We run assistance robots in clients' kitchens and workshops, and we build and repair them ourselves. Their two-jaw grippers drop cups and cannot carry a bag. We need a right-handed robot hand with five fingers and sensing fingertips, which can hang a load on its hooked fingers or pinch something small against the thumb.

People work beside these robots. A finger that is forced back must give way, and a fingertip must notice an object before touching it. If power fails, the hand must keep its grasp until someone frees the object without tools. Controlled force matters more than exact finger angles. Work is indoors and dry.

The palm faces straight away from the arm's tool flange, which sits on a round wrist 100 mm across. The robot supplies air at 6 bar through a hose of 3 mm bore. A six-pin M8 connector carries 7.5 V, RS-232 and RS-485.

We need five hands a year, with parts and outside work under 8,000 euros each. The maker is a small precision machine shop. Its rubber moulds are simple, with a core that must pull straight out, and two fitters assemble everything by hand. They must be able to replace a worn fingertip surface or a broken lead without scrapping the sensor.

| Target | Value |
|---|---|
| Load on four hooked fingers | 100 N |
| Force held at any fingertip | 8 N |
| Load carried on one fingertip | 0.25 kg |
| Speed of a powered joint | 115 deg/s |
| Place of a touch on the pad | within 8 mm |
| Mass | at most 600 g |
| Length, fingers straight | at most 240 mm |
| Current at 7.5 V | at most 1 A |
| Arm interface | ISO 9409-1-31.5-4-M5 |
| Change of angle after refitting | at most 0.25 deg |

# The design

**What a joint has to hold**

I start with the finger's base joint, since it carries the most. The 100 N hook load is 25 N a finger. On the longest first link, 46 mm between axes, it acts at half length: 25 N x 23 mm = 0.58 Nm. The fingertip load has a longer lever. From the thumb's base axis to the middle of the pad is 48 + 35 = 83 mm, so 8 N ask 0.66 Nm. The middle finger, at 81 mm, asks 0.65 Nm.

Geared motors could give that, but eight of them with their gears would use up much of the 600 g, and a gear stiff enough to hold without current does not give way when a person bends the finger. Tendons would move the motors into the arm, where a standard flange leaves them no way through. The robot already has air at 6 bar, and air is soft. I put a small rubber bellows on the back of each driven joint. It lengthens and bends the joint, and an elastic band opens it again.

A hand like this has eleven useful joints. Driving all of them would take three more valves and lengthen the 68 mm valve manifold by about 20 mm. I drive eight: both joints of index and middle finger, the bases of ring and little finger, and the thumb's opposition and base. The outer joints of ring, little finger and thumb get torsion springs of 186 Nmm per radian. A 0.25 kg load at 35 mm is 86 Nmm and opens such a joint by 26 degrees. The ring and little fingers rest 35 degrees bent, so the spring still carries it. Heavier loads go onto a solid stop.

**Making a soft bellows push straight**

The braid is tied to a 12 mm neck between the folds. At 6 bar that gives 113 mm2 x 0.6 MPa = 68 N, and on a 12 mm lever 0.81 Nm. The band pulls 20 N at 3.6 mm, which costs 0.07 Nm and leaves 0.74 Nm on a straight joint. At 90 degrees I estimate that band and stretched liner take 0.20 Nm, leaving 0.61 Nm.

Unrestrained, rubber would swell instead of lengthening, so a cotton braid locks at 15 mm. The bellows would also bow away from a bent joint. Four loops of 0.4 mm polyethylene line therefore run from the ties round the axle. The folds cannot come off a straight core, so the liner is bought. One straight kind serves all eight joints, which also helps the cost.

**Hinges, bones and thumb**

The hinges are flat halves of 7075 aluminium on 2 mm steel pins, greased and without bushes. With the braid's full bore under pressure, 106 N, and 25 N from the hook, the two 1.9 mm eyes of a knuckle see 131 / (2 x 1.9 x 2) = 17 MPa. Shoulders on the back stop the joint when straight, and mitres on the front stop it at full bend. Each half ends in a tongue let into its bone. One M2 screw holds tongue, bone and actuator bracket, so a finger comes apart joint by joint.

Bones are 10 mm wide and 3.2 mm thick. The weakest section is at the screw, where I count only the two strips of 1.46 x 3.2 mm beside the pocket. In the thumb, 8 N at 72 mm put 0.58 Nm / 5.0 mm3 = 116 MPa on them. Seats on the palm side are 4.2 mm high.

A pinch loads the thumb's opposition hinge sideways. I make that hinge 20 mm wide, so its lugs resist tilting over a longer base. Five hands a year justify no dies or injection moulds: these pieces are milled, the round ones turned, the two palm plates laser-cut and the fingertip cores printed in PA12. Sleeves and skins are pressed in silicone.

**Valves on the back of the hand**

With the valves in the arm, eight hoses would cross the wrist. I hang them behind the palm instead, on a plate held by three M3 tie rods, and one air hose crosses. Ten small valves share a manifold: eight for the bellows, one inlet and one exhaust. The inlet and joint valves shut without current, so trapped air keeps the grasp. A joint valve relieves at 7 bar when a finger is forced back, and a button on each valve vents it by hand. Pressure sensors in the valves let the controller set force. There are no angle encoders, which I accept because the brief puts force first.

A bellows holds 1.6 cm3 when straight and gains 2.1 cm3 over 90 degrees, about 26 cm3 of free air when full. A 0.5 mm bore passes roughly 0.2 litres a second, and four such bores lie in series on the way to a bellows. One joint still has time in hand, but all eight through the single inlet need well over a second.

**Fingertips that notice before they touch**

Separate distance and force sensors would crowd a tip 21.4 mm across. Capacitance does both jobs in layers round one core. From inside out these are a copper guard, a copper-clad film with tactile cells, 1 mm of foam, a conductive silicone electrode and the skin. The electrode senses an approaching object. Pressing it toward the film shows where the contact is. Each tip has 16 cells of up to 4.7 x 6.35 mm, and the driven guards keep the field from looking inward.

Six fine wires run from each tip through its collar and sleeve to a controller in the wrist box. The skin pulls off, one screw frees the back cover, and the lead unplugs with the sensor left whole.

**Hanging it on the arm**

The milled wrist box is 50 x 50 x 25 mm. The hook load acts about 92 mm from the face where box and palm frame meet. A web makes that face 14 mm high, so the two upper M3 screws see 9.2 Nm / (2 x 10.5 mm), about 440 N each.

If the flange screws went through the box, its electronics would be in their way. A separate adapter goes onto the arm first. The hand slides sideways onto two dowels in its upright cheek, and two M4 screws go in level. At 10 Nm each takes 10 / (2 x 7.5 mm), about 670 N, and the 28 x 5 mm cheek sees 86 MPa. Two tie rods reach past the arm's face and clear the 100 mm wrist by 2.2 mm.

**Order of building**

Bellows are bonded, tied and leak-tested on the bench, and fingertips are built and tested there too. Fingers go onto the palm frame joint by joint, the thumb as one unit. Then follow the box lid, sensor controller, leads, tip covers and skins, then the box. Palm plate, rods and valve bank come next. The hoses are already on the valves, and their free ends are joined last.

**Check against the brief**

- Hook load, 100 N: missed for want of margin. If the fingers share evenly, it asks 0.58 Nm against an estimated 0.61 Nm at full bend, a thin margin. A finger that yields drops the load beside people, so the actuators need a wider bellows, on a longer lever that keeps it clear of the band, to hold 2 x 0.58 = 1.16 Nm at full bend, the twofold margin usual for grippers. Their sizes have to be worked out; they cost room and air, load the hinges more and make a finger harder to force back.
- Fingertip, 8 N: missed at full bend when pressing actively, otherwise to be tested. A straight joint should hold it, 0.66 against 0.74 Nm; at full bend only shut-in air does, after the finger gives several degrees. There it presses actively with 0.61 / 0.083 = 7.3 N; the 1.16 Nm asked for the hook would give 14 N.
- Fingertip load, 0.25 kg: met; 2.5 N at 83 mm ask 0.21 Nm, against 0.61 Nm at full bend.
- Pinching something small: not shown. The model has only a 20 mm test ball; how closely the thumb meets the index and middle fingertips has to be worked out.
- Speed, 115 deg/s: to be tested. One joint should reach it, which is what the brief asks; eight together will not. The stronger bellows take more air, so one of them must be timed over its 90 degrees: 90 / 115 = 0.78 s at most.
- Touch within 8 mm: met by cell size. Measured at the skin, a touch over the cells is at most 4.4 mm from a cell's middle, and 7.1 mm at the film's side edges. Approach sensing is to be tested.
- Mass: estimated at 450 to 500 g, to be weighed.
- Length: met, 208 mm against 240 mm.
- Current: met, 0.85 A against 1 A; ten coils take 0.67 A and the electronics 0.18 A.
- Arm interface: met by the adapter's 20 mm pilot, 5 mm pin hole and four M5 screw holes on a 31.5 mm circle.
- Air and power connections: met by the wrist box's barb for hose of 3 mm bore and its six-pin M8 socket, wired for 7.5 V, RS-232 and RS-485.
- Refit: met at the dowels. Their 0.03 mm of play over 21 mm is 0.08 degrees either way, so at most 0.16 degrees from one refit to the next, against 0.25, while the adapter stays on the arm.
- Giving way, keeping hold and hand release: provided by the valves. At 7 bar a middle finger fully bent at its base but straight beyond, as drawn, should yield at (0.95 - 0.20) / 0.081 = 9.3 N on its pad; that force and how long the air holds are to be tested.
- Skin and lead replacement: met, though the thumb's lead gets its wrist plug only once it is through the lid.
- Cost: not costed; parts and outside work must be priced against 8,000 euros before release. One actuator kind, three passive joints and no injection moulds serve it.

The weak spots are wear in the unbushed hinges, the life of the thin rubber, and the handwork in ties and stays. They stay open until a loaded joint has been cycled at 6 bar for its working life; the number of grasps has to be asked of the buyer.

**Fingers still too weak for the bag**

The model below still has the small bellows. No hand goes to a client until the stronger actuators are drawn and have passed the hook and speed tests.

design.py (build123d, millimetres) builds the pieces and their assembly, and ends with product, the parts list, where each made piece names the folder of its shop programs. Its other words: bodies: what moves as one, the first standing still; joins: how the copies of a body hold; joints: a tree, each at 0 in the pose drawn; stops: copies that meet at the end of a range; springs: their two ends; cables: drawn only; order: each copy with the way it comes from, and how far; show: about six seconds of the product at work; stands: false if it is held, hung or bolted down; mounted: what a wall, door or bench holds; window: a spring in windows of both bodies; prop: only held or worked on; flexes: a piece that bends as the hinge; slings: cloth or cord fast to two bodies; part_of: the larger machine; carries: the load of its use; yearly: how many are made in a year; spec: the ratings, loads, sizes and flows of such a product; drives: what moves each axis; tools: tool points with their payload; harnesses: wires and cables with their ends, holds and runs, cut to length. Part 1 of 3:

FILE: design.py
"""Five-finger fluidic hand with capacitive sensor fingertips: a right hand, palm up, wrist toward +x, thumb toward +y."""
import math
from collections import namedtuple
from functools import cache

from build123d import *


# ---- Screws: head diameter and height, key size; clearance holes
COUNTERSUNK = {2: (4.48, 1.24, 1.3), 2.5: (5.6, 1.55, 1.5), 3: (6.72, 1.86, 2), 5: (11.2, 3.1, 3)}  # ISO 10642
CAP = {2: (3.8, 2, 1.5), 2.5: (4.5, 2.5, 2), 4: (7, 4, 3)}  # ISO 4762
NUT_FLATS, NUT_H = 5.5, 1.5  # ISO 4035 M3
PITCH = {2: 0.4, 2.5: 0.45, 3: 0.5, 4: 0.7, 5: 0.8}
CLEAR = {2: 2.2, 2.5: 2.8, 3: 3.4, 4: 4.5, 5: 5.5}
CUT_CLEAR, LEAD_IN = 2.6, 0.3  # CUT_CLEAR: for M2 in laser-cut plate

# ---- Hinge half. Its axis is y, it reaches along +x, and +z is the side to which the joint bends
HINGE_W, LEAF_L, KNUCKLE_R, BACK = 10, 7, 2, 3  # BACK: from the axis to the back of hinge and bone
Hinge = namedtuple("Hinge", "width fork gap crest range")  # widths over all, over the fork and between its lugs; end of the raised stop; flexion to the stop
HINGES = {
    "Hinge": Hinge(12, 12, 6.4, 5.5, 90),
    "Opposition": Hinge(20, 14, 6.4, LEAF_L, 80),  # wide, as the pinch tilts it: 8 N on the thumb's pad press its lugs with 8 to 12 MPa
    "Passive": Hinge(12.5, 12.5, 10.2, LEAF_L, 95),  # wider by the room for its spring
}
LUG_PLAY, STOP_FACE = 0.2, 0.3  # STOP_FACE: the mitres that meet at the full bend
AXLE_D, AXLE_BORE, AXLE_HEAD_D, AXLE_HEAD_H, AXLE_PLAY, AXLE_TAIL = 2, 2.03, 3.5, 0.5, 0.1, 0.6  # greased
CLIP_D, CLIP_T, CLIP_GROOVE_D, CLIP_GROOVE_W, CLIP_MOUTH = 4, 0.4, 1.5, 0.44, 1.28  # DIN 6799, size 1.5
STAY_SLOT_L, STAY_SLOT_W, STAY_FAN_L = 2.4, 2.2, 4.2  # four stays lie side by side round the axle, and fan out behind it
FENCE_W, FENCE_H, FENCE_PLAY, FENCE_SETBACK = 0.8, 1.2, 0.2, 0.5  # ribs on the back of a driven hinge keep the band on its lugs
RELIEF_L, RELIEF_FLOOR, RELIEF_R = 2.5, 2.1, 0.8  # room for the other half's lugs; the floors butt when the joint is straight
TONGUE_END, TONGUE_W, TONGUE_T, TONGUE_ROOT_R = 15, 7, 2.4, 1.3
SCREW_X, JOINT_SCREW_L = 11, 8  # one M2 screw joins tongue, bone and bracket

# ---- Spring of a passive joint: 186 Nmm a radian. A load on the pad winds it up; the joint lies straight on its stop from 3.2 N
# on a finger and 5.3 N on the thumb, with 1090 MPa in the wire, half its strength
SPRING_WIRE, SPRING_R, SPRING_COILS, SPRING_SPAN, SPRING_PRELOAD = 1.2, 3.5, 5, 6.2, 2
SPRING_LEG, LEG_SLOPE, LEG_HOLE_D, LEG_HOLE_L = 5.2, 35, 1.25, 5.5  # a leg slants down from the coil into its hinge half
SPRING_GAP, SPRING_ROOM, ARBOR_D, ARBOR_BORE, ARBOR_L = 7.6, 4.4, 5.3, 2.1, 7.3

# ---- Bones and sleeves
BONE_T, SEAT_START, SEAT_END, SEAT_PLAY, SEAT_MOUTH = 3.2, 7.5, 16, 0.04, 0.5
ARM_T = BACK + TONGUE_T / 2  # seats in the palm bear the largest moments, and their walls are as high as the tongue
LINKS = {"short": 36, "medium": 41, "long": 46, "thumb": 48}  # axis to axis
SLEEVE_START, SLEEVE_R, SLEEVE_CENTRE, SLEEVE_BACK, SLEEVE_LIP = 10.5, 9.5, 3.3, 5, 0.8
LEAD_Y, LEAD_Z, LEAD_D, LEAD_SLIT = 7.1, -2.9, 2.5, 0.6  # way of the fingertip's lead, which is pressed in through a slit

# ---- Actuator: 6 bar on the tied neck of 12 give 68 N, or 0.81 Nm on the lever, and on the braid's full bore 106 N at most.
# The liner is straight and 14 long when free; its folds hold 32 of wall, which stretches to 52 on the outside of a full bend
LEVER, BELLOWS_L, BELLOWS_D, BELLOWS_ROOT_D, BELLOWS_WALL, FOLDS, FOLD_T = 12, 14, 15, 9.2, 0.6, 5, 2
VALLEY_W = (BELLOWS_L - FOLDS * FOLD_T) / (FOLDS - 1)
# 13 of cloth lie between two ties. The outside of a full bend takes 12.4, so the braid leaves each tie square and never pulls against the stroke
NECK_D, BRAID_L, BRAID_T = 12, 60, 0.2
CUFF_L, CUFF_GLUE, THREAD_D, STAY_PITCH = 1.2, 0.05, 0.4, 0.5
DISC_T, STUB_D, STUB_L = 2, 4.44, 3.7
TIE_LAND, TIE_GROOVE_W, TIE_GROOVE_D = 0.5, 0.8, 13.4  # the braid is bound into this groove in the disc's rim
BRACKET_T, BRACKET_WAIST, BRACKET_HEAD_D, BRACKET_BORE, BRACKET_BLEND = 4, 6.4, 8, 4.5, 3
HEEL_L, HEEL_T, HEEL_LIP = 4.5, 3, 0.6  # from the screw, of which 300 N keep the foot down against the bellows
PEG_X, PEG_D, PEG_H, PEG_SLOT = 2.7, 1.52, 1.2, 1.6  # keys the bracket to its bone
PORT_THREAD, PORT_THREAD_L, HEX_FLATS, HEX_H, UNDERCUT_D, UNDERCUT_L = 3, 4.3, 5, 1.6, 2.3, 1.2
BARB_L, BARB_TIP_D, BARB_D, BARB_NECK_D, BARB_CONE_L, NIPPLE_BORE = 3, 1.1, 1.55, 1.3, 1.5, 0.5  # for 2 x 1.2 hose; a bellows fills in 0.4 s
NIPPLE_STEP_D, NIPPLE_STEP_L = 1.3, 5
ELBOW_RING_H, ELBOW_REACH = 3.6, 3
BAND_T, BAND_W = 1.15, 1.8  # as stretched 1.6 times: it pulls 20 N and opens the joint with 0.07 Nm, at the full bend with 0.09
BAND_HOOK = SCREW_X + HEEL_L
HOSE_D = 2

# ---- Fingertip. Its axis is x, from the base; the pad looks to +z
TIP_START, TIP_OFFSET, TIP_L = 18.5, 4.7, 33.5
CORE_R, GUARD_T, WING_T, FOAM_T, ELECTRODE_T, SKIN_T = 7.8, 0.3, 0.1, 1, 0.7, 0.8
WING_R = CORE_R + GUARD_T
FOAM_R = WING_R + WING_T
ELECTRODE_R = FOAM_R + FOAM_T
SKIN_R = ELECTRODE_R + ELECTRODE_T
TIP_R = SKIN_R + SKIN_T
COLLAR_L, BAY_L, LAYER_L = 3.5, 26, 25.4
BAY_X = COLLAR_L + BAY_L / 2
LAYER_START, WING_END, ELECTRODE_END, GUARD_END, BACK_GUARD = 3, 86, 100, 119, (121, 177)  # degrees from the middle of the pad
CONTACT_START, CONTACT_L, CONTACT_SQUEEZE = 74, 4.8, 0.2  # the outer electrode reaches down to the wing at two corners
TAIL_W, TAIL_BEND_R, TAIL_END_Y, FINGER_GAP = 10, 1.5, 3.6, 0.4  # the wing's tail to the board; its fold strains the copper by 3 %
TAIL_PAD_T, TAIL_PAD_SEAT = 1.5, 1  # foam behind each tail's lap, squeezed by a third
CELL_W, CELL_L, TRACK_W, FINGER_PITCH, SCRIBE_W, SCRIBE_DEPTH = 4.7, LAYER_L / 4, 0.5, 1, 0.15, WING_T / 4  # 2 x 4 tactile cells on each wing
LINK_X, LINK_START_Y, LINK_D, LINK_L = -11.5, 4.8, 0.5, 2.5  # wire from the board to a guard
CUSHION_AT, CUSHION_L, CUSHION_W, CUSHION_H = (9.8, 4.9), 3, 1.5, 4.5  # soft contact from the board to a back guard, squeezed by a quarter
RIM_R, END_FACE_D, END_GROOVES, END_GROOVE_W, END_GROOVE_DEPTH = 2.5, 16, ((-4, 0), (-1, 0), (3.5, -20)), 0.8, 0.4  # a groove: from the middle, slant
NUB_ROWS, NUB_PITCH, NUB_FIRST, NUB_R, NUB_H, NUB_STEP, NUBS_A_SIDE = 9, 2.9, 3.5, 1.2, 0.9, 20, 3
SEAM_W, SEAM_DEPTH = 0.5, 0.2
BEAD_L, BEAD_H = 1, 0.4  # the skin's lip snaps behind the collar
WINDOW_L, WINDOW_Z, COVER_GAP, COVER_R = 25, -2.8, 0.3, 10.5
COVER_SLIT_X, COVER_SLIT_L, COVER_SLIT_W, COVER_SLIT_DEPTH, COVER_SLIT_ANGLE, COVER_SEAM_DEPTH = 8, 6.5, 0.9, 1.2, 117, 0.4
COVER_PANEL_ANGLE = 155
COVER_WALL, COVER_TONGUE_L, COVER_TONGUE_W, COVER_TONGUE_T, COVER_TONGUE_PLAY = 1, 1.5, 6, 1.2, 0.1  # the tongue slides into the core's nose
TAB_Z, TAB_T, COVER_SCREW_AT = -6.8, 1.2, (COLLAR_L / 2, -1)  # the cover's tab is screwed to a flat on the collar, under the skin
COVER_SCREW_D, COVER_SCREW_L, COVER_SCREW_HEAD_D, COVER_SCREW_HEAD_H, COVER_PILOT_D = 1.7, 6, 3.2, 1.4, 1.35
TIP_BOARD_L, TIP_BOARD_W, TIP_BOARD_T, TIP_BOARD_Z = 25.4, 12, 1, -2
BAY_FLOOR, BAY_LEDGE, BAY_RIM, PRINT_PLAY = 0.3, 0.7, 0.8, 0.3
REGISTER_PLAY = 0.1  # of board and tails in the core; the recess takes the plug's push and pull
TANG_L, TANG_SCREW_X, TANG_SCREW_L = 12, 8, 5
EXIT_Y, EXIT_Z, EXIT_SPLAY, EXIT_SLIT = 5, -4, 20, 1.2  # the lead is laid into the collar through a slit
THUMB_EXIT_Y, THUMB_EXIT_RISE = 2.8, 28  # with no bellows to pass, the thumb's makes straight for its bone
TIP_SOCKET_X = 8.9

# ---- Palm
PALM_TOP, PLATE_T, SPACER_H, SPACER_D, FRAME_T, BACK_PLATE_TOP = 60, 2, 4, 5.5, 7, 10
FRAME_TOP = PALM_TOP - PLATE_T - SPACER_H
FRAME_BOTTOM = FRAME_TOP - FRAME_T
TIE_RODS = [(-4.3, -33.7), (-41.3, -46), (-35.5, 25.5)]
TIE_ROD_L, ROD_HEAD_D, ROD_HEAD_H, ROD_HEAD_EDGE = 58, 5.5, 1.6, 0.5
SHORT_ROD_L = 53  # the third rod ends 2.5 short of the arm's face
BARREL_D, BARREL_L, BARREL_THREAD_DEPTH, BARREL_HOLE = 4.1, 5.5, 4.4, 4.2
SPARE_HOLES = [(-64.3, 29.5), (-8, -17.5)]
PALM_EDGE = [(-8.5, 20), (-0.5, 14), (-0.5, -37), (-6, -37), (-29, -50), (-45, -50), (-51, -46), (-54.5, -27), (-61, -27), (-65, -4.5), (-73.5, -4.5), (-76.5, 11), (-72.5, 13.5), (-74.5, 30.5)]
PALM_LOBES = [((-74.5, 30.5), (-62, 38.5), (-50, 29.5)), ((-50, 29.5), (-31.5, 33.3), (-8.5, 20))]  # arcs through three points
PALM_CORNER_R, PLATE_CORNER_R = 0.8, 3
FRAME_EDGE = [(-60, 35), (-50, 28.5), (-31.5, 31.5), (-22, 15), (-9, 22), (0, 22), (0, -38), (-6.5, -38), (-28.5, -50.5), (-40.7, -50.5)]
FRAME_WINDOW = [(-11, -29), (-13, -3), (-27, 8), (-35, 19), (-60, 22), (-61, 3), (-51, -8), (-47, -24), (-40, -40), (-30, -42)]
FRAME_R, KNUCKLE_SHOULDER = 2.6, 11
GROOVE_W, GROOVE_DEPTH, GROOVE_END, TRUNK_Y, TRUNK_W, TRUNK_DEPTH = 3, 2.2, 30, -6, 7, 5  # ways of the fingertip leads
GRIP_X, GRIP_W, GRIP_T, GRIP_BORE, GRIP_DEPTH = 5, 5, 2.5, 2.4, 3
WEB_Y, WEB_W, WEB_T, WEB_H = -8, 20, 7, 7  # under the frame's wrist edge: it doubles the height of the face on the lid
BACK_PLATE_EDGE = [(-43, -50), (-30, -49.5), (-7.5, -37), (-1.5, -37.5), (-0.5, -29), (-30, 23.5), (-31.5, 28), (-44, 37), (-76.5, 18.5), (-78, 10.5)]

# ---- Wrist box
BOX_L, BOX_W, BOX_BOTTOM, BOX_EDGE = 25, 50, 22.5, 0.6
BOX_WALL, BOX_FLOOR, BOX_CORNER_R, LUG_L, LID_T, LID_PLAY = 1.5, 9.5, 3.2, 7.5, 3, 0.1
ROOM_W, ROOM_H = BOX_W - 2 * BOX_WALL, BOX_W - BOX_WALL - BOX_FLOOR
ROOM_Z = BOX_BOTTOM + BOX_FLOOR + ROOM_H / 2
LID_SCREW_INSET = (3.3, 4.3)
LID_SCREWS = [(y * (ROOM_W / 2 - LID_SCREW_INSET[0]), ROOM_Z + z * (ROOM_H / 2 - LID_SCREW_INSET[1])) for y in (-1, 1) for z in (-1, 1)]
UPPER_ROW, LOWER_ROW = FRAME_BOTTOM + FRAME_T / 2, FRAME_BOTTOM - WEB_H / 2
WRIST_SCREWS = [(-17, UPPER_ROW), (17, UPPER_ROW), (-12, LOWER_ROW), (-2, LOWER_ROW)]
WRIST_DOWELS, DOWEL_D, DOWEL_L, DOWEL_DEPTH, DOWEL_HOLE = [(10, UPPER_ROW), (-7, LOWER_ROW)], 2, 6, 3.5, 2.03  # ISO 2338
TRUNK_Z, TRUNK_HOLE, LID_HOLE_D = FRAME_TOP - 2, 9, 5  # a finger's plug passes the trunk hole
THUMB_HOLE, LINK_HOLE = (15.2, 39.4), (-12, 36.5)
AIR_X, AIR_Y, AIR_Z, AIR_BORE = 7, -8, BOX_BOTTOM + 5.2, 3  # air passage through the floor
SOCKET_X, SOCKET_Z, SOCKET_D, SOCKET_FLAT, SOCKET_PLAY = 16, 52.5, 10, 4.5, 0.1  # the flat keeps it from turning
FLOOR_POCKET_X, FLOOR_POCKET_L, FLOOR_POCKET_W, FLOOR_POCKET_DEPTH = 17, 46, 12, 7.5  # lightens the floor from below
BOARD_T, BOSS_D, BOSS_H = 1.6, 4.5, 3
SENSOR_BOARD_W, SENSOR_BOARD_H, SENSOR_BOARD_Z, SENSOR_BOARD_CORNERS = 44, 29, 55, (2, 9)
SENSOR_BOARD_SCREWS = [(-11, 11), (11, 11), (-18.5, -11), (18.5, -11)]
SENSOR_SOCKETS = {"index": (1.5, -2, 90), "middle": (0, 10.5, 0), "ring": (-8, 5, 0), "little": (-17, -1.5, 90), "thumb": (10, -11, 0), "link": (-11, -11, 0), "host": (-0.5, -11, 0)}
SOCKET_REFS = {name: f"J{k}" for k, name in enumerate(SENSOR_SOCKETS, 1)}

# ---- Flange adapter: the tool's side of ISO 9409-1-31.5-4-M5. It is bolted to the arm first, with four countersunk M5 screws and
# the arm's dowel. The keel under the box then slides onto two dowels in its cheek, and two M4 screws go in level, above the arm's face.
# The hook grip's 10 Nm ask 670 N of each screw and put 90 MPa on the cheek
FLANGE_CIRCLE, FLANGE_PILOT, FLANGE_PILOT_H, FLANGE_PIN = 31.5, 19.98, 2.5, 5  # pilot 20 h7, pin hole 5 H7
FLANGE_AT, FLANGE_W, FLANGE_T, FLANGE_CORNER_R, FLANGE_BEVEL = (-11.5, 19.5), 36, 5, 6, 2.5
KEEL_T, KEEL_W, KEEL_H, KEEL_BLEND, CHEEK_T, CHEEK_GAP = 6, 28, 12.5, 7.5, 5, 0.5
MOUNT_PITCH, MOUNT_Z, MOUNT_DOWEL_PITCH, MOUNT_DOWEL_Z = 11, 17.5, 21, 13.5
MOUNT_DOWEL_D, MOUNT_DOWEL_L, MOUNT_DOWEL_HOLE = 3, 10, 3.03  # ISO 2338
KEEL_Y, CHEEK_X, FLANGE_TOP = (BOX_W - KEEL_W) / 2, KEEL_T + CHEEK_T, FLANGE_PILOT_H + FLANGE_T
MOUNT_SCREWS = [(KEEL_Y + side * MOUNT_PITCH / 2, MOUNT_Z) for side in (-1, 1)]
MOUNT_DOWELS = [(KEEL_Y + side * MOUNT_DOWEL_PITCH / 2, MOUNT_DOWEL_Z) for side in (-1, 1)]
FLANGE_PIN_AT, *FLANGE_SCREWS = [(FLANGE_AT[0] + FLANGE_CIRCLE / 2 * math.cos(math.radians(a)), FLANGE_AT[1] + FLANGE_CIRCLE / 2 * math.sin(math.radians(a))) for a in (270, 45, 135, 225, 315)]

# ---- Plugs: net and wire colour, from pin 1 onward
TIP_PINS = {"+3V3": "red", "SIGNAL": "white", "GND": "black", "SINE": "yellow", "CLOCK": "green", "DATA": "blue"}
LINK_PINS = {"+7V5": "red", "GND": "black", "TXD": "yellow", "RXD": "green"}
HOST_PINS = {"SUPPLY": "brown", "GND": "blue", "TXD": "white", "RXD": "black", "BUS_A": "grey", "BUS_B": "pink"}
HOST_WAYS = 7  # one stays empty: the supply's plug is too wide for any other socket

# ---- Valve bank, in its own frame: the manifold's port face is x = 0, its middle y = 0, the back plate z = 0
BANK_ANGLE, BANK_AT = 30, (-9, 45)  # from the first tie rod, along and across the palm's side edge
MANIFOLD_W, MANIFOLD_L, MANIFOLD_H, TIE_NOTCH_R = 10, 68, 14, 3.8
VALVE_L, VALVE_W, VALVE_H, VALVE_PITCH, VALVE_Z = 25, 6, 11, 6.5, 5.8
OVERRIDE_D, OVERRIDE_L = 3, 1.5  # button on a valve's free end
GASKET_T, GASKET_GAP = 0.5, 0.4  # squeezed by a fifth
STATIONS = ["exhaust", "little base", "thumb opposition", "ring base", "inlet", "thumb base", "middle base", "middle second", "index base", "index second"]
STATION_Y = {name: (k - (len(STATIONS) - 1) / 2) * VALVE_PITCH for k, name in enumerate(STATIONS)}
PORT_D, PORT_OFFSET, GALLERY_D, GALLERY_X, GALLERY_Z, OUTLET_X, GALLERY_PLUG_L = 1.2, 3.2, 2.5, 2.8, 2.4, 3.5, 3
VALVE_SCREW_SEAT, VALVE_SCREW_BORE = 6.5, 4.2
MANIFOLD_SCREWS = [(7.5, k * VALVE_PITCH) for k in (-4, -1, 2)]
SENSOR_X, SENSOR_D, SENSOR_H, VALVE_MOUNT_X, COIL_PIN_X, PIN_PITCH, PIN_D, PIN_L, PIN_HOLE = -4, 4, 1.8, -12.5, -21.5, 1.27, 0.4, 2.6, 0.65
SEAT_PLUG_D, SEAT_PLUG_H, SEAT_PLUG_FOOT_D, SEAT_PLUG_FOOT_H = 3.9, 2.2, 2, 0.5
BLANKED = ["exhaust", "inlet"]  # these valves have a plug in their sensor seat
VALVE_BOARD_W, VALVE_BOARD_L, VALVE_BOARD_SOCKET = 23, 65, (1, -21.5)

# ---- Skeleton and pose
FINGERS = {  # knuckle x, y; fan angle; first link; flexion of the base and of the second joint
    "index": (-84, 23, 1, "medium", 38, 30),
    "middle": (-84.5, -2.5, 10, "long", 30, 75),
    "ring": (-71, -27, 15, "medium", 30, 35),
    "little": (-61.5, -52, 18, "short", 30, 35),
}
OPPOSITION_AT, OPPOSITION = (18.8, 58.8, 32), 55  # from the first tie rod, as the valve bank
THUMB_KNUCKLE, THUMB_LEAN, THUMB_FLEXION = (32.5, -6, 2), 13, (15, 57)
THUMB_HUB_END, ROOT_POST_L, ROOT_POST_R, ROOT_SCREW_GAP = 19, 9, 4, 5.2
ROOT_SPIGOT, ROOT_PLAY, ROOT_CORNER_R = 1.5, 0.03, 1.6  # a pocket in the frame takes the post and aims the thumb
BALL_D, BALL_AT = 20, (-42, 24.5, 115)

SIDE_EDGE = Pos(*TIE_RODS[0]) * Rot(0, 0, BANK_ANGLE)
BANK = SIDE_EDGE * Pos(*BANK_AT, BACK_PLATE_TOP)
REVERSED = Rot(0, 0, 180)
THUMB_SEAT = Pos(*THUMB_KNUCKLE) * Rot(0, 0, -THUMB_LEAN) * Rot(-90, 0, 0)
LINK_OF = {**{digit: row[3] for digit, row in FINGERS.items()}, "thumb": "thumb"}
DIGITS = list(LINK_OF)

# fork and knuckle: the frames of the two hinge halves; on, moves: their bodies
Joint = namedtuple("Joint", "name fork knuckle angle on moves")


def joint(name, straight, angle, on, moves):
    return Joint(name, straight * REVERSED, straight * Rot(0, -angle, 0), angle, on, moves)


def digit_joints(digit, root, angles, on):
    base = joint(f"{digit} base", root, angles[0], on, f"{digit} link")
    return [base, joint(f"{digit} second", base.knuckle * Pos(LINKS[LINK_OF[digit]], 0, 0), angles[1], base.moves, f"{digit} tip")]


THUMB_ROOT = joint("thumb opposition", SIDE_EDGE * Pos(*OPPOSITION_AT) * Rot(0, 0, 90), OPPOSITION, "palm", "thumb metacarpal")
JOINT = {j.name: j for j in [
    *[j for digit, (x, y, fan, _, *angles) in FINGERS.items() for j in digit_joints(digit, Pos(x, y, FRAME_BOTTOM + BACK) * Rot(0, 0, 180 + fan), angles, "palm")],
    THUMB_ROOT, *digit_joints("thumb", THUMB_ROOT.knuckle * THUMB_SEAT, THUMB_FLEXION, THUMB_ROOT.moves)]}
DRIVEN = [j for j in JOINT.values() if j.name in STATIONS]
PASSIVE = [j for j in JOINT.values() if j.name not in STATIONS]
JOINTS = DRIVEN + PASSIVE
HINGE_OF = {j.name: "Opposition" if j is THUMB_ROOT else "Hinge" if j.name in STATIONS else "Passive" for j in JOINTS}
ELBOW_JOINT = JOINT["little base"]  # a tie rod stands in front of its port
PIPED_STRAIGHT = [j for j in DRIVEN if j is not ELBOW_JOINT]
FINGER_SEATS = {digit: JOINT[f"{digit} base"].fork for digit in FINGERS}
TIPS = {digit: JOINT[f"{digit} second"].knuckle * Pos(TIP_START, 0, -TIP_OFFSET) for digit in DIGITS}
ROOT_SCREWS = [(SEAT_END + ROOT_POST_L / 2, side * ROOT_SCREW_GAP / 2) for side in (-1, 1)]
VALVES = {name: BANK * Pos(-GASKET_GAP, y, VALVE_Z) for name, y in STATION_Y.items()}
OUTLETS = {name: BANK * Pos(OUTLET_X, y, MANIFOLD_H) for name, y in STATION_Y.items()}
VALVE_BOARD = BANK * Pos(VALVE_MOUNT_X - GASKET_GAP, 0, VALVE_Z + VALVE_H / 2)
VALVE_BOARD_SCREWS = [(0, STATION_Y[STATIONS[k]]) for k in (0, -1)]
SENSOR_BOARD = Plane.YZ.offset(LID_T + BOSS_H).location * Pos(0, SENSOR_BOARD_Z)
SOCKET = Pos(SOCKET_X, BOX_W / 2, SOCKET_Z) * Rot(-90, 0, 0)
AIR_INLET = Pos(AIR_X, BOX_W / 2, AIR_Z) * Rot(-90, 0, 0)
AIR_OUTLET = Pos(0, AIR_Y, AIR_Z) * Rot(0, -90, 0)
ON_FITTING = Pos(BELLOWS_L / 2, 0, -LEVER) * Rot(0, 90, 0)
ON_BRACKET = ON_FITTING * Pos(0, 0, DISC_T + BRACKET_T)
ELBOW_BARB = Pos(0, ELBOW_REACH, ELBOW_RING_H / 2) * Rot(-90, 0, 0)
LEG = Rot(0, LEG_SLOPE, 0) * Pos(0, SPRING_SPAN / 2, SPRING_R) * Rot(0, 90, 0)  # z runs along a spring's leg

UP, DOWN = (Align.CENTER, Align.CENTER, Align.MIN), (Align.CENTER, Align.CENTER, Align.MAX)
FROM_LEFT = (Align.MIN, Align.CENTER)


def point(frame, x=0, y=0, z=0):
    return tuple((frame * Pos(x, y, z)).position)


def way(frame, x=0, y=0, z=0):
    return tuple((Vector(point(frame, x, y, z)) - frame.position).normalized())


def polar(r, angle):
    """(y, z) in a fingertip's section, at an angle from the middle of the pad."""
    return r * math.sin(math.radians(angle)), r * math.cos(math.radians(angle))


# ---------------------------------------------------------------- shared features

def turned(outline):
    """A solid of revolution about z through (radius, z) points."""
    with BuildPart() as solid:
        with BuildSketch(Plane.XZ):
            with BuildLine():
                Polyline(*outline, close=True)
            make_face()
        revolve(axis=Axis.Z)
    return solid.part


def tap_drill_depth(d, depth):
    return depth + 1.6 * PITCH[d]


def drilled_hole(d, depth):
    """From z = 0 downward, with the point of a 118 degree drill."""
    return turned([(0, 0), (d / 2, 0), (d / 2, -depth), (0, -depth - 0.3 * d)])


def reamer_drill(d):
    return round(d - 0.2, 1)


def tapped_hole(d, depth):
    core, deep = (d - PITCH[d]) / 2, tap_drill_depth(d, depth)
    return turned([(0, 0), (d / 2, 0), (d / 2, -depth), (core, -depth), (core, -deep), (0, -deep - 0.6 * core)])


def countersunk_hole(d, depth):
    mouth, bore = COUNTERSUNK[d][0] / 2, CLEAR[d] / 2
    return turned([(0, 0), (mouth, 0), (bore, bore - mouth), (bore, -depth), (0, -depth)])


@cache
def tongue_seat():
    """The pocket for a hinge half, the hole for its screw and the keyway for a bracket's peg, in that half's frame."""
    half, centre = TONGUE_W / 2 + SEAT_PLAY, TONGUE_END - TONGUE_W / 2
    with BuildPart() as seat:
        with BuildSketch(Plane.XY.offset(-TONGUE_T / 2)):
            with BuildLine():
                side = [(centre, half), (SEAT_START + SEAT_MOUTH, half), (SEAT_START - SEAT_MOUTH, half + 2 * SEAT_MOUTH)]
                Polyline(*side, *[(x, -y) for x, y in reversed(side)])
                ThreePointArc((centre, -half), (centre + half, 0), (centre, half))
            make_face()
        extrude(amount=TONGUE_T + SEAT_PLAY)
        with Locations((SCREW_X, 0, 0)):
            Cylinder(CLEAR[2] / 2, BACK, align=DOWN)
        with BuildSketch(), Locations((SCREW_X + PEG_X / 2, 0)):
            SlotCenterToCenter(PEG_X, PEG_SLOT)
        extrude(amount=-BACK)
    return seat.part


def tab_outline(start, shoulder, end, width=HINGE_W):
    """Full hinge width up to the shoulder, then a round-ended tongue."""
    with BuildSketch() as plan:
        with Locations((start, 0)):
            Rectangle(shoulder - start, width, align=FROM_LEFT)
            Rectangle(end - TONGUE_W / 2 - start, TONGUE_W, align=FROM_LEFT)
        fillet([v for v in plan.vertices() if abs(v.X - shoulder) < 0.01 and abs(v.Y) < width / 2 - 0.01], TONGUE_ROOT_R)
        with Locations((end - TONGUE_W / 2, 0)):
            Circle(TONGUE_W / 2)
    return plan.sketch


# ---------------------------------------------------------------- hinges and bones

def leaf_top(kind):
    """The height at which the mitres of the two leaves meet at the end of the range."""
    slope = math.tan(math.radians(90 - HINGES[kind].range / 2))
    return min(RELIEF_L * slope + STOP_FACE, (RELIEF_L + STOP_FACE) * slope)


def hinge_half(kind, width, reliefs, slots, nose=KNUCKLE_R):
    """reliefs: (middle y, width) of the gaps that keep their floor; slots: (middle y, width, reach) of those cut right through; nose: the lugs' radius on the back."""
    top, crest = leaf_top(kind), HINGES[kind].crest
    with BuildPart() as half:
        with BuildSketch(Plane.XZ):
            with BuildLine():
                Polyline((KNUCKLE_R - nose, KNUCKLE_R), (RELIEF_L, KNUCKLE_R), (RELIEF_L, top - STOP_FACE), (RELIEF_L + STOP_FACE, top), (crest, top), (crest, TONGUE_T / 2),
                         (TONGUE_END + 1, TONGUE_T / 2), (TONGUE_END + 1, -TONGUE_T / 2), (LEAF_L, -TONGUE_T / 2), (LEAF_L, -BACK), (0, -BACK), *[(0, -nose)] * (nose < BACK))
                RadiusArc((0, -nose), (-nose, 0), nose)
                RadiusArc((-nose, 0), (KNUCKLE_R - nose, KNUCKLE_R), KNUCKLE_R)
            make_face()
        extrude(amount=width, both=True)
        extrude(tab_outline(-LEAF_L, LEAF_L, TONGUE_END, width), amount=LEAF_L, both=True, mode=Mode.INTERSECT)
        for floor, gaps in ((RELIEF_FLOOR, [(*gap, RELIEF_L) for gap in reliefs]), (BACK, slots)):
            for y, across, reach in gaps:
                with BuildSketch(Plane.XY.offset(-floor)), Locations((reach - LEAF_L, y)):
                    RectangleRounded(2 * LEAF_L, across, RELIEF_R)
                extrude(amount=LEAF_L, mode=Mode.SUBTRACT)
        Cylinder(AXLE_BORE / 2, width, rotation=(90, 0, 0), mode=Mode.SUBTRACT)
        add(Pos(SCREW_X, 0, TONGUE_T / 2) * countersunk_hole(2, TONGUE_T), mode=Mode.SUBTRACT)
    return half.part


def lug_lanes(kind):
    """(middle y, width) of the room that a knuckle leaves for the fork's two lugs."""
    hinge = HINGES[kind]
    inner, outer = hinge.gap / 2 - LUG_PLAY, hinge.fork / 2 + (LUG_PLAY if hinge.width > hinge.fork else BACK)
    return [(side * (inner + outer) / 2, outer - inner) for side in (-1, 1)]


STAY_SLOT, SPRING_SLOT = (0, STAY_SLOT_W, STAY_SLOT_L), (0, SPRING_GAP, SPRING_ROOM)


def driven_half(half, fence_start):
    """Gives a hinge half the room in which the stays fan out, and a fence outside each strand of the band."""
    with BuildPart() as driven:
        add(half)
        with BuildSketch():
            RectangleRounded(2 * STAY_FAN_L, STAY_SLOT_W, RELIEF_R)
        extrude(amount=-BACK, mode=Mode.SUBTRACT)
        with BuildSketch(Plane.XY.offset(-BACK)), Locations(((fence_start + LEAF_L) / 2, 0)), GridLocations(0, BRACKET_WAIST + 2 * (BAND_W + FENCE_PLAY) + FENCE_W, 1, 2):
            Rectangle(LEAF_L - fence_start, FENCE_W)
        extrude(amount=-FENCE_H)
    return driven.part


def make_hinge_fork(kind="Hinge"):
    """The backs of its lugs are round about the axle: the return band runs over them as over a pulley."""
    hinge = HINGES[kind]
    return driven_half(hinge_half(kind, hinge.fork, [(0, hinge.gap)], [(0, hinge.gap, 0), STAY_SLOT], nose=BACK), FENCE_SETBACK)


def make_hinge_knuckle(kind="Hinge"):
    hinge, lane_end = HINGES[kind], BACK + RELIEF_L - KNUCKLE_R
    with BuildPart() as knuckle:
        add(hinge_half(kind, hinge.width, [], [*[(*lane, lane_end) for lane in lug_lanes(kind)], STAY_SLOT]))
        with BuildSketch(Plane.XY.offset(-BACK)), GridLocations(0, hinge.gap - 2 * LUG_PLAY, 1, 2):  # the stop shoulder clears the fork's round corners
            RegularPolygon(RELIEF_R - LUG_PLAY, 4)
        extrude(amount=BACK - KNUCKLE_R, mode=Mode.SUBTRACT)
    return driven_half(knuckle.part, lane_end + FENCE_SETBACK)


def make_opposition_fork():
    return make_hinge_fork("Opposition")


def make_opposition_knuckle():
    return make_hinge_knuckle("Opposition")


def passive_half(reliefs):
    with BuildPart() as half:
        add(hinge_half("Passive", HINGES["Passive"].width, reliefs, [SPRING_SLOT]))
        add(LEG * Rot(180, 0, 0) * drilled_hole(LEG_HOLE_D, LEG_HOLE_L), mode=Mode.SUBTRACT)
    return half.part


def make_passive_fork():
    return passive_half([(0, HINGES["Passive"].gap)])


def make_passive_knuckle():
    return passive_half(lug_lanes("Passive"))


@cache
def make_joint_spring(angle):
    with BuildPart() as spring:
        with BuildSketch():
            with Locations((SPRING_R, 0)):
                SlotCenterToCenter(SPRING_SPAN, SPRING_WIRE + 0.02, rotation=90)
        revolve(axis=Axis.Y)
        with Locations(LEG, Rot(0, angle, 0) * REVERSED * LEG):
            Cylinder(SPRING_WIRE / 2, SPRING_LEG, align=UP)
    return spring.part


def make_arbor():
    with BuildPart() as arbor:
        Cylinder(ARBOR_D / 2, ARBOR_L, align=UP)
        Hole(ARBOR_BORE / 2)
    return arbor.part


@cache
def make_bone(size):
    length = LINKS[size]
    with BuildPart() as bone:
        with Locations((length / 2, 0, -BACK)):
            Box(length - 2 * SEAT_START, HINGE_W, BONE_T, align=UP)
        for end in (Location(), Pos(length, 0, 0) * REVERSED):
            add(end * tongue_seat(), mode=Mode.SUBTRACT)
    return bone.part


def make_tip_bone():
    with BuildPart() as bone:
        extrude(Pos(0, 0, -BACK) * tab_outline(SEAT_START, TIP_START, TIP_START + TANG_L), amount=BONE_T)
        add(tongue_seat(), mode=Mode.SUBTRACT)
        with Locations((TIP_START + TANG_SCREW_X, 0)):
            Hole(2 / 2)  # M2
    return bone.part


def make_thumb_metacarpal():
    """Two hinge seats, square to each other, on a hub."""
    outer = THUMB_SEAT * REVERSED
    with BuildPart() as bone:
        with BuildSketch(Plane.XY.offset(-BACK)):
            with Locations((SEAT_START, 0)):
                Rectangle(THUMB_HUB_END - SEAT_START, HINGE_W, align=FROM_LEFT)
        extrude(amount=ARM_T)
        with BuildSketch(Plane(outer).offset(-BACK)):
            with Locations((SEAT_START, 0)):
                Rectangle(SEAT_END + 1 - SEAT_START, HINGE_W, align=FROM_LEFT)
        extrude(amount=ARM_T)
        with BuildSketch(Plane(outer).offset(ARM_T - BACK)):  # way in for the thumb's hinge
            Rectangle(TONGUE_END + SEAT_MOUTH, 2 * HINGE_W, align=FROM_LEFT)
        extrude(amount=2 * HINGE_W, mode=Mode.SUBTRACT)
        for seat in (Location(), outer):
            add(seat * tongue_seat(), mode=Mode.SUBTRACT)
    return bone.part


ROOT_TOP, ROOT_THREAD_DEPTH = FRAME_BOTTOM - OPPOSITION_AT[2], 7.5


def root_post_section(play=0):
    with BuildSketch() as post:
        with Locations((SEAT_END + ROOT_POST_L / 2, 0)):
            Rectangle(ROOT_POST_L + play, HINGE_W + play)
        fillet(post.vertices().sort_by_distance((SEAT_END, HINGE_W / 2))[1:], ROOT_CORNER_R + play / 2)
        fillet(post.vertices().sort_by_distance((SEAT_END, HINGE_W / 2))[0], ROOT_POST_R + play / 2)  # the thumb's lead passes here, straight from its grommet
    return post.sketch


def make_thumb_root():
    """Hangs the opposition hinge under the frame"""
    with BuildPart() as root:
        with BuildSketch(Plane.XY.offset(-BACK)), Locations((SEAT_START, 0)):
            Rectangle(SEAT_END + ROOT_POST_L - SEAT_START, HINGE_W, align=FROM_LEFT)
        extrude(amount=ARM_T)
        extrude(root_post_section(), amount=ROOT_TOP + ROOT_SPIGOT)
        chamfer(root.faces().sort_by(Axis.Z)[-1].edges(), LEAD_IN)
        add(tongue_seat(), mode=Mode.SUBTRACT)
        for x, y in ROOT_SCREWS:
            add(Pos(x, y, ROOT_TOP + ROOT_SPIGOT) * tapped_hole(2.5, ROOT_THREAD_DEPTH), mode=Mode.SUBTRACT)
    return root.part


@cache
def make_sleeve(size):
    """Half-round grip pad, about the middle of its link; its lips close behind the bone."""
    length = LINKS[size] - 2 * SLEEVE_START
    with BuildPart() as sleeve:
        with BuildSketch(Plane.YZ):
            with Locations((0, -SLEEVE_CENTRE)):
                Circle(SLEEVE_R)
            with Locations((0, -SLEEVE_BACK)):
                Rectangle(3 * SLEEVE_R, SLEEVE_R, align=(Align.CENTER, Align.MAX), mode=Mode.SUBTRACT)
                Rectangle(HINGE_W - 2 * SLEEVE_LIP, SLEEVE_BACK, mode=Mode.SUBTRACT)
            with Locations((0, BONE_T / 2 - BACK)):
                Rectangle(HINGE_W, BONE_T, mode=Mode.SUBTRACT)
            Rectangle(TONGUE_W, TONGUE_T, mode=Mode.SUBTRACT)
            with Locations((LEAD_Y, LEAD_Z), (-LEAD_Y, LEAD_Z)):
                Circle(LEAD_D / 2, mode=Mode.SUBTRACT)
                Rectangle(LEAD_SLIT, SLEEVE_BACK, align=(Align.CENTER, Align.MAX), mode=Mode.SUBTRACT)
        extrude(amount=length / 2, both=True)
        ends = (-1, 1) if any(LINK_OF[digit] == size and f"{digit} second" in STATIONS for digit in DIGITS) else (-1,)
        with Locations([(end * LINKS[size] / 2, 0, -BACK) for end in ends]):  # room for brackets and bands
            Box(2 * (BAND_HOOK + BAND_W + LEAD_IN), HINGE_W, BACK, align=DOWN, mode=Mode.SUBTRACT)
    return sleeve.part


# ---------------------------------------------------------------- actuators

def fold_frame(angle, k):
    """Across the bellows at its k-th fold, in the fork's frame. The folds share the bend evenly, and the stays keep each at its distance from the axle."""
    share = k / (FOLDS - 1)
    return Rot(0, share * angle, 0) * Pos((BELLOWS_L - FOLD_T) * (0.5 - share), 0, -LEVER) * Rot(0, 90, 0)


CREST_R, VALLEY_R = (BELLOWS_D - FOLD_T) / 2, (BELLOWS_ROOT_D + VALLEY_W) / 2  # centres of the folds' arcs


def liner_flank(low, high, side, inset):
    """Round crest and valley, joined by a flank that opens as the joint bends."""
    crest, valley = FOLD_T / 2 - inset, VALLEY_W / 2 + inset
    return [high * Face.revolve(Edge.make_tangent_arc((CREST_R, 0, -side * crest), (1, 0, 0), (CREST_R + crest, 0, 0)), 360, Axis.Z),
            Face.make_surface_from_curves(Edge.make_circle(CREST_R, Plane(high).offset(-side * crest)), Edge.make_circle(VALLEY_R, Plane(low).offset(side * valley))),
            low * Face.revolve(Edge.make_tangent_arc((VALLEY_R, 0, side * valley), (-1, 0, 0), (VALLEY_R - valley, 0, 0)), 360, Axis.Z)]


def braid_flank(low, high, side, inset):
    """Filled by the air: the cloth leaves its tie square, and runs on at its full diameter."""
    full, shoulder, square = BELLOWS_D / 2 - inset, side * (BELLOWS_D - NECK_D) / 2, ((NECK_D + VALLEY_W) / 2, 0, side * (VALLEY_W / 2 + inset))
    return [Face.make_surface_from_curves(Edge.make_circle(full, Plane(high)), Edge.make_circle(full, Plane(low).offset(shoulder))),
            low * Face.revolve(Edge.make_tangent_arc(square, (1, 0, 0), (full, 0, shoulder)), 360, Axis.Z),
            low * Face.revolve(Edge.make_tangent_arc(square, (-1, 0, 0), (NECK_D / 2 - inset, 0, 0)), 360, Axis.Z)]


def folded_wall(angle, flank, insets, end):
    """A bellows' wall between two insets from the liner's outside. end: the edges that close its section beyond the last crest, as (radius, 0, height over the fitting's face)."""
    faces = [at * Face.revolve(edge, 360, Axis.Z) for at in (ON_FITTING, Rot(0, angle, 0) * REVERSED * ON_FITTING) for edge in end]
    for inset in insets:
        for k in range(FOLDS - 1):
            for side in (-1, 1):
                faces += flank(fold_frame(angle, k + 0.5), fold_frame(angle, k + (side < 0)), side, inset)
    return Solid(Shell(faces)).fix()


@cache
def make_bellows(angle):
    """The one straight rubber liner, as a joint at this angle draws it out. Each cuff is bonded into a fitting's socket and the last fold onto its face: the air presses both bonds shut."""
    cuff, bore, crest = BELLOWS_ROOT_D / 2, BELLOWS_ROOT_D / 2 - BELLOWS_WALL, BELLOWS_D / 2
    with BuildLine(Plane.XZ) as end:
        TangentArc((CREST_R, 0), (crest, -FOLD_T / 2), tangent=(1, 0))
        Polyline((CREST_R, 0), (cuff, 0), (cuff, CUFF_L), (bore, CUFF_L), (bore, -BELLOWS_WALL), (CREST_R, -BELLOWS_WALL))
        TangentArc((CREST_R, -BELLOWS_WALL), (crest - BELLOWS_WALL, -FOLD_T / 2), tangent=(1, 0))
    return folded_wall(angle, liner_flank, (0, BELLOWS_WALL), end.edges())


@cache
def make_braid(angle):
    """Cotton sleeving at its locked, full diameter, so the liner can grow longer but not wider. Its ties draw it in to the neck, out to which the air swells
    the liner's roots. Each end is bound into the groove of a fitting, and its tail stands up behind the binding."""
    rim, floor, far = BELLOWS_D / 2, TIE_GROOVE_D / 2, TIE_LAND + TIE_GROOVE_W
    with BuildLine(Plane.XZ) as end:
        Polyline((rim, -FOLD_T / 2), (rim, TIE_LAND), (floor, TIE_LAND), (floor, far), (rim, far), (rim, far - BRAID_T), (floor + BRAID_T, far - BRAID_T),
                 (floor + BRAID_T, TIE_LAND + BRAID_T), (rim + BRAID_T, TIE_LAND + BRAID_T), (rim + BRAID_T, -FOLD_T / 2))
    return folded_wall(angle, braid_flank, (-BRAID_T, 0), end.edges())


@cache
def make_return_band(angle):
    # Rubber ring, stretched round the heels of both brackets and over the fork's round lugs; in the fork's frame
    with BuildPart() as loop:
        with BuildSketch(Plane.XY.offset(-BACK)):
            SlotOverall(2 * (BAND_HOOK + BAND_W), BRACKET_WAIST + 2 * BAND_W)
            SlotOverall(2 * BAND_HOOK, BRACKET_WAIST, mode=Mode.SUBTRACT)
            split(bisect_by=Plane.YZ)
        extrude(amount=-BAND_T)
    with BuildPart() as band:
        with Locations(Location(), Rot(0, angle, 0) * REVERSED):
            add(loop.part)
        revolve(loop.faces().group_by(Axis.X)[0], Axis.Y, angle)
    return band.part


CUFF_BORE = BELLOWS_ROOT_D + 2 * CUFF_GLUE


def make_end_fitting():
    top, bore, rim, floor, far = DISC_T + STUB_L, PORT_THREAD / 2, BELLOWS_D / 2, TIE_GROOVE_D / 2, TIE_LAND + TIE_GROOVE_W
    return turned([(bore, CUFF_L), (CUFF_BORE / 2, CUFF_L), (CUFF_BORE / 2, LEAD_IN), (CUFF_BORE / 2 + LEAD_IN, 0), (rim, 0), (rim, TIE_LAND), (floor, TIE_LAND), (floor, far), (rim, far),
                   (rim, DISC_T), (STUB_D / 2, DISC_T), (STUB_D / 2, top - LEAD_IN), (STUB_D / 2 - LEAD_IN, top), (bore, top)])


BRACKET_H, BAND_SEAT = LEVER - BACK, BAND_T + 0.25


def make_bracket():
    # Stands on the back of a bone, over the joint screw, and carries an end fitting; the bellows presses it onto its heel
    with BuildPart() as bracket:
        with BuildSketch(Plane.YZ) as face:
            Rectangle(BRACKET_WAIST, BRACKET_H, align=(Align.CENTER, Align.MAX))
            with Locations((0, -BRACKET_H)):
                Circle(BRACKET_HEAD_D / 2)
            fillet([v for v in face.vertices() if -BRACKET_H + 1 < v.Y < -1], BRACKET_BLEND)
            with Locations((0, -BRACKET_H)):
                Circle(BRACKET_BORE / 2, mode=Mode.SUBTRACT)
        extrude(amount=BRACKET_T / 2, both=True)
        chamfer(bracket.faces().sort_by(Axis.X)[0].inner_wires()[0].edges(), LEAD_IN)
        Box(HEEL_L + HEEL_LIP, BRACKET_WAIST, HEEL_T, align=(Align.MIN, Align.CENTER, Align.MAX))
        with BuildSketch(), Locations((HEEL_L - BRACKET_WAIST / 2, 0)):  # round seat for the band, behind a lip
            Rectangle(BRACKET_WAIST, BRACKET_HEAD_D, align=FROM_LEFT)
            Circle(BRACKET_WAIST / 2, mode=Mode.SUBTRACT)
        extrude(amount=-BAND_SEAT, mode=Mode.SUBTRACT)
        with Locations((PEG_X, 0)):
            Cylinder(PEG_D / 2, PEG_H, align=UP)
        Cylinder(2 / 2, BRACKET_H, align=DOWN, mode=Mode.SUBTRACT)  # M2
    return bracket.part


PORT_STUD = [(UNDERCUT_D / 2, -PORT_THREAD_L), (PORT_THREAD / 2, (PORT_THREAD - UNDERCUT_D) / 2 - PORT_THREAD_L), (PORT_THREAD / 2, -UNDERCUT_L), (UNDERCUT_D / 2, -UNDERCUT_L), (UNDERCUT_D / 2, 0)]
BARB_TIP = HEX_H + BARB_L


def make_plug():
    with BuildPart() as plug:
        with BuildSketch():
            RegularPolygon(HEX_FLATS / 2, 6, major_radius=False)
        extrude(amount=HEX_H)
        add(turned([(0, -PORT_THREAD_L), *PORT_STUD, (0, 0)]))
    return plug.part


def hose_barb():
    """Its tip is thinner than the hose's bore, its crest 30 % thicker."""
    crest = BARB_L - BARB_CONE_L
    return turned([(0, 0), (BARB_NECK_D / 2, 0), (BARB_NECK_D / 2, crest), (BARB_D / 2, crest), (BARB_TIP_D / 2, BARB_L), (0, BARB_L)])

def make_nipple():
    with BuildPart() as nipple:
        add(make_plug())
        add(Pos(0, 0, HEX_H) * hose_barb())
        Hole(NIPPLE_BORE / 2)
        add(Pos(0, 0, -PORT_THREAD_L) * Rot(180, 0, 0) * drilled_hole(NIPPLE_STEP_D, NIPPLE_STEP_L), mode=Mode.SUBTRACT)
    return nipple.part


# ---------------------------------------------------------------- fingertips

def lead_exit(side):
    """In the fingertip's collar, side -1 for a finger and 1 for the thumb; -x leads out."""
    y, rise = (THUMB_EXIT_Y, THUMB_EXIT_RISE) if side > 0 else (-EXIT_Y, 0)
    return Pos(COLLAR_L / 2, y, EXIT_Z) * Rot(0, 0, -side * EXIT_SPLAY) * Rot(0, rise, 0)


COVER_SCREW = Pos(*COVER_SCREW_AT, TAB_Z - TAB_T) * Rot(180, 0, 0)
COVER_L, COVER_SLIDE = WINDOW_L - 2 * COVER_GAP, COVER_TONGUE_L + COVER_TONGUE_PLAY


def make_tip_core():
    """A spool for the sensor layers, with a bay for the board, a socket for the bone and seats for the cover."""
    end, tang_z = TIP_L - SKIN_T, TIP_OFFSET - BACK
    with BuildPart() as core:
        with BuildSketch() as half:
            Rectangle(end, SKIN_R, align=Align.MIN)
            fillet(half.vertices().sort_by_distance((end, SKIN_R))[0], RIM_R - SKIN_T)
            with Locations((COLLAR_L, CORE_R)):
                Rectangle(BAY_L, SKIN_R, align=Align.MIN, mode=Mode.SUBTRACT)
            with Locations((0, SKIN_R - BEAD_H)):
                Rectangle(BEAD_L, SKIN_R, align=Align.MIN, mode=Mode.SUBTRACT)
        revolve(axis=Axis.X)
        for floor, length, width in ((TIP_BOARD_Z - BAY_RIM, BAY_L, 2 * SKIN_R), (TIP_BOARD_Z, TIP_BOARD_L + 2 * REGISTER_PLAY, TIP_BOARD_W + 2 * REGISTER_PLAY),
                                     (TAIL_Z, TAIL_W + 2 * REGISTER_PLAY, 2 * SKIN_R)):
            with Locations((BAY_X, 0, floor)):
                Box(length, width, SKIN_R, align=DOWN, mode=Mode.SUBTRACT)
        with BuildSketch(Plane.XY.offset(BAY_FLOOR)), Locations((BAY_X, 0)):  # room for the chips; the ledges are wider under the tails
            Rectangle(TIP_BOARD_L, TIP_BOARD_W - 2 * BAY_LEDGE)
            Rectangle(TAIL_W + 2 * REGISTER_PLAY, TIP_BOARD_W, mode=Mode.SUBTRACT)
            Rectangle(TIP_BOARD_L, 2 * TAIL_END_Y)
        extrude(amount=-CORE_R, mode=Mode.SUBTRACT)
        with Locations((BAY_X, 0, TAIL_Z)):  # seats of the tail pads
            Box(TAIL_W + 2 * REGISTER_PLAY, TIP_BOARD_W + 2 * REGISTER_PLAY, TAIL_PAD_SEAT, align=UP, mode=Mode.SUBTRACT)
        with Locations((BAY_X, 0)), Locations(TAIL_BEND, REVERSED * TAIL_BEND):  # the tails bend round these edges
            add(curled(TAIL_BEND_R, CORE_R, WING_END, 180, TAIL_W + 2 * REGISTER_PLAY), mode=Mode.SUBTRACT)
        with BuildSketch(Plane.XY.offset(tang_z)):
            Rectangle(TANG_L + 2 * PRINT_PLAY, TONGUE_W + PRINT_PLAY, align=FROM_LEFT)
            RegularPolygon(TONGUE_W / 2 + TONGUE_ROOT_R + PRINT_PLAY, 4)  # lead-in
        extrude(amount=BONE_T + PRINT_PLAY, mode=Mode.SUBTRACT)
        add(Pos(TANG_SCREW_X, 0, BAY_FLOOR) * Rot(180, 0, 0) * countersunk_hole(2, CORE_R), mode=Mode.SUBTRACT)
        with Locations(lead_exit(-1), lead_exit(1)):
            Cylinder(LEAD_D / 2, COLLAR_L + LEAD_D + 0.5, rotation=(0, 90, 0), mode=Mode.SUBTRACT)
            Box(3 * COLLAR_L, EXIT_SLIT, SKIN_R, align=DOWN, mode=Mode.SUBTRACT)
        with Locations((0, 0, TAB_Z)):
            Box(2 * COLLAR_L, 2 * SKIN_R, SKIN_R, align=DOWN, mode=Mode.SUBTRACT)
        with Locations(COVER_SCREW):
            Cylinder(COVER_PILOT_D / 2, COVER_SCREW_L + 1, align=DOWN, mode=Mode.SUBTRACT)
        with BuildSketch(Plane.YZ.offset(BAY_X - COVER_L / 2 - COVER_SLIDE - PRINT_PLAY)):  # room for the cover to slide back
            with Locations((0, TIP_BOARD_Z - BAY_RIM)):
                Rectangle(3 * SKIN_R, SKIN_R, align=(Align.CENTER, Align.MAX))
            Circle(CORE_R, mode=Mode.SUBTRACT)
        extrude(amount=COLLAR_L, mode=Mode.SUBTRACT)
        with Locations((COLLAR_L + BAY_L, 0, TAB_Z - COVER_TONGUE_T / 2)):
            Box(2 * (COVER_TONGUE_L + PRINT_PLAY), COVER_TONGUE_W + PRINT_PLAY, COVER_TONGUE_T + 2 * COVER_TONGUE_PLAY, mode=Mode.SUBTRACT)
        with BuildSketch(Plane.YZ.offset(end)):
            for z, slant in END_GROOVES:
                with Locations(Rot(0, 0, slant) * Pos(0, z)):
                    SlotOverall(2 * math.sqrt((END_FACE_D / 2 - 1) ** 2 - z ** 2), END_GROOVE_W)
        extrude(amount=-END_GROOVE_DEPTH, mode=Mode.SUBTRACT)
    return core.part


def curled(radius, thickness, start, end, length):
    """A sheet curled about x, from one angle to another."""
    with BuildPart() as sheet:
        with BuildSketch(Plane.XZ.rotated((-end, 0, 0))):
            with Locations((0, radius + thickness / 2)):
                Rectangle(length, thickness)
        revolve(axis=Axis.X, revolution_arc=end - start)
    return sheet.part


def make_guard():
    """Guard electrode behind the wing; it leaves the back open for the board, and a notch for the wing's tail."""
    with BuildPart() as guard:
        add(curled(CORE_R, GUARD_T, LAYER_START, GUARD_END, LAYER_L))
        add(curled(CORE_R - 1, 2, WING_END, 180, TAIL_W + 1), mode=Mode.SUBTRACT)
    return guard.part


BACK_GUARD_L = BAY_L - 2 * (COVER_WALL + PRINT_PLAY + REGISTER_PLAY)


def make_back_guard():
    """Lines the cover, and carries the guard on round the back of the finger."""
    return curled(WING_R, GUARD_T, *BACK_GUARD, BACK_GUARD_L)


def make_guard_contact():
    """Plated film round a foam core, soldered to the board; as the back guard squeezes it."""
    with BuildPart() as contact:
        with BuildSketch(Plane.YZ):
            with Locations((CUSHION_AT[1], TIP_BOARD_Z - TIP_BOARD_T)):
                Rectangle(CUSHION_W, CUSHION_H, align=(Align.CENTER, Align.MAX))
            Circle(WING_R + CONTACT_SQUEEZE, mode=Mode.INTERSECT)
        extrude(amount=CUSHION_L / 2, both=True)
    return contact.part


LINK_Z = TIP_BOARD_Z - TIP_BOARD_T - LINK_D / 2
LINK_Y = math.sqrt((CORE_R - LINK_D / 2) ** 2 - LINK_Z ** 2)


def make_guard_link():
    """Tinned wire: one leg is soldered on the board's pad, the other along the inside of the guard."""
    with BuildPart() as link:
        with BuildLine():
            FilletPolyline((0, LINK_START_Y), (0, LINK_Y), (LINK_L, LINK_Y), radius=LINK_D)
        with BuildSketch(Plane.XZ.offset(-LINK_START_Y)):
            Circle(LINK_D / 2)
        sweep()
    return link.part


TAIL_Z = TIP_BOARD_Z + WING_T
TAIL_FLAT = (polar(WING_R - TAIL_BEND_R, WING_END)[1] - TAIL_Z - TAIL_BEND_R) / math.sin(math.radians(WING_END))
TAIL_BEND_Y = polar(WING_R - TAIL_BEND_R, WING_END)[0] + TAIL_FLAT * math.cos(math.radians(WING_END))
TAIL_BEND = Pos(0, TAIL_BEND_Y, TAIL_Z + TAIL_BEND_R)
WING_ARC = math.radians(WING_END - LAYER_START) * (WING_R + WING_T / 2)
# The lines that part the wing's copper, as (arc from its free edge, x); each then runs on to the end of the tail. They leave ten
# conductors, from the middle outward on each side: a near cell, two far cells by a track each, a near cell, the outer electrode's land
SCRIBE_STARTS = [[(CELL_W, 0), (CELL_W, CELL_L - TRACK_W)], [(0, CELL_L)], [(CELL_W, 2 * CELL_L), (CELL_W, CELL_L + TRACK_W)], [(2 * CELL_W, 2 * CELL_L), (2 * CELL_W, CELL_L + 2 * TRACK_W)]]
SCRIBES = [[(0, 0)], *[[(arc, side * x) for arc, x in (*start, (2 * CELL_W + k * TRACK_W, start[-1][1]), (2 * CELL_W + k * TRACK_W, (k + 1) * FINGER_PITCH))]
                       for side in (-1, 1) for k, start in enumerate(SCRIBE_STARTS)]]


def wing_angle(arc):
    return LAYER_START + (WING_END - LAYER_START) * min(arc / WING_ARC, 1)


def wing_tail(width, depth):
    """The tail, to this depth under its copper face."""
    with BuildPart() as tail:
        with Locations(Rot(-WING_END, 0, 0) * Pos(0, TAIL_FLAT / 2, FOAM_R)):
            Box(width, TAIL_FLAT, depth, align=DOWN)
        add(TAIL_BEND * curled(TAIL_BEND_R + WING_T - depth, depth, WING_END, 180, width))
        with Locations((0, (TAIL_BEND_Y + TAIL_END_Y) / 2, TIP_BOARD_Z)):
            Box(width, TAIL_BEND_Y - TAIL_END_Y, depth, align=UP)
    return tail.part


def make_sensor_wing():
    """Its copper lies outside; on the tail it faces the board, to which its ten fingers are heat-sealed."""
    with BuildPart() as wing:
        add(curled(WING_R, WING_T, LAYER_START, WING_END, LAYER_L))
        add(wing_tail(TAIL_W, WING_T))
        for line in SCRIBES:
            lane = line[-1][1]
            for (a0, x0), (a1, x1) in zip(line, [*line[1:], (WING_ARC, lane)]):
                add(Pos((x0 + x1) / 2, 0, 0) * curled(FOAM_R - SCRIBE_DEPTH, WING_T, wing_angle(a0 - SCRIBE_W / 2), wing_angle(a1 + SCRIBE_W / 2), abs(x1 - x0) + SCRIBE_W), mode=Mode.SUBTRACT)
            add(Pos(lane, 0, 0) * wing_tail(SCRIBE_W, SCRIBE_DEPTH), mode=Mode.SUBTRACT)
            with Locations((lane, 0, TIP_BOARD_Z)):
                Box(FINGER_GAP, TIP_BOARD_W, SCRIBE_DEPTH, align=UP, mode=Mode.SUBTRACT)
    return wing.part


def make_tail_pad():
    """Keeps a tail's lap pressed to the board, and the board to the cover's lips."""
    with BuildPart() as pad:
        Box(TAIL_W, TIP_BOARD_W / 2 - TAIL_END_Y, TAIL_PAD_T, align=(Align.CENTER, Align.MIN, Align.MIN))
    return pad.part


def electrode_contacts(squeeze=0):
    return [Pos(side * (LAYER_L - CONTACT_L) / 2, 0, 0) * curled(FOAM_R - squeeze, FOAM_T + squeeze, CONTACT_START, WING_END, CONTACT_L) for side in (-1, 1)]


def make_foam():
    """Covers cells and tracks, and leaves the two lands bare."""
    with BuildPart() as foam:
        add(curled(FOAM_R, FOAM_T, LAYER_START, WING_END, LAYER_L))
        add(electrode_contacts(), mode=Mode.SUBTRACT)
    return foam.part


def make_electrode():
    """Silver-filled silicone. Its two feet stand higher than the foam: the closed ends of the skin press them onto the wing's lands, into a dab of silver paste."""
    with BuildPart() as electrode:
        add(curled(ELECTRODE_R, ELECTRODE_T, LAYER_START, ELECTRODE_END, LAYER_L))
        add(electrode_contacts(CONTACT_SQUEEZE))
    return electrode.part
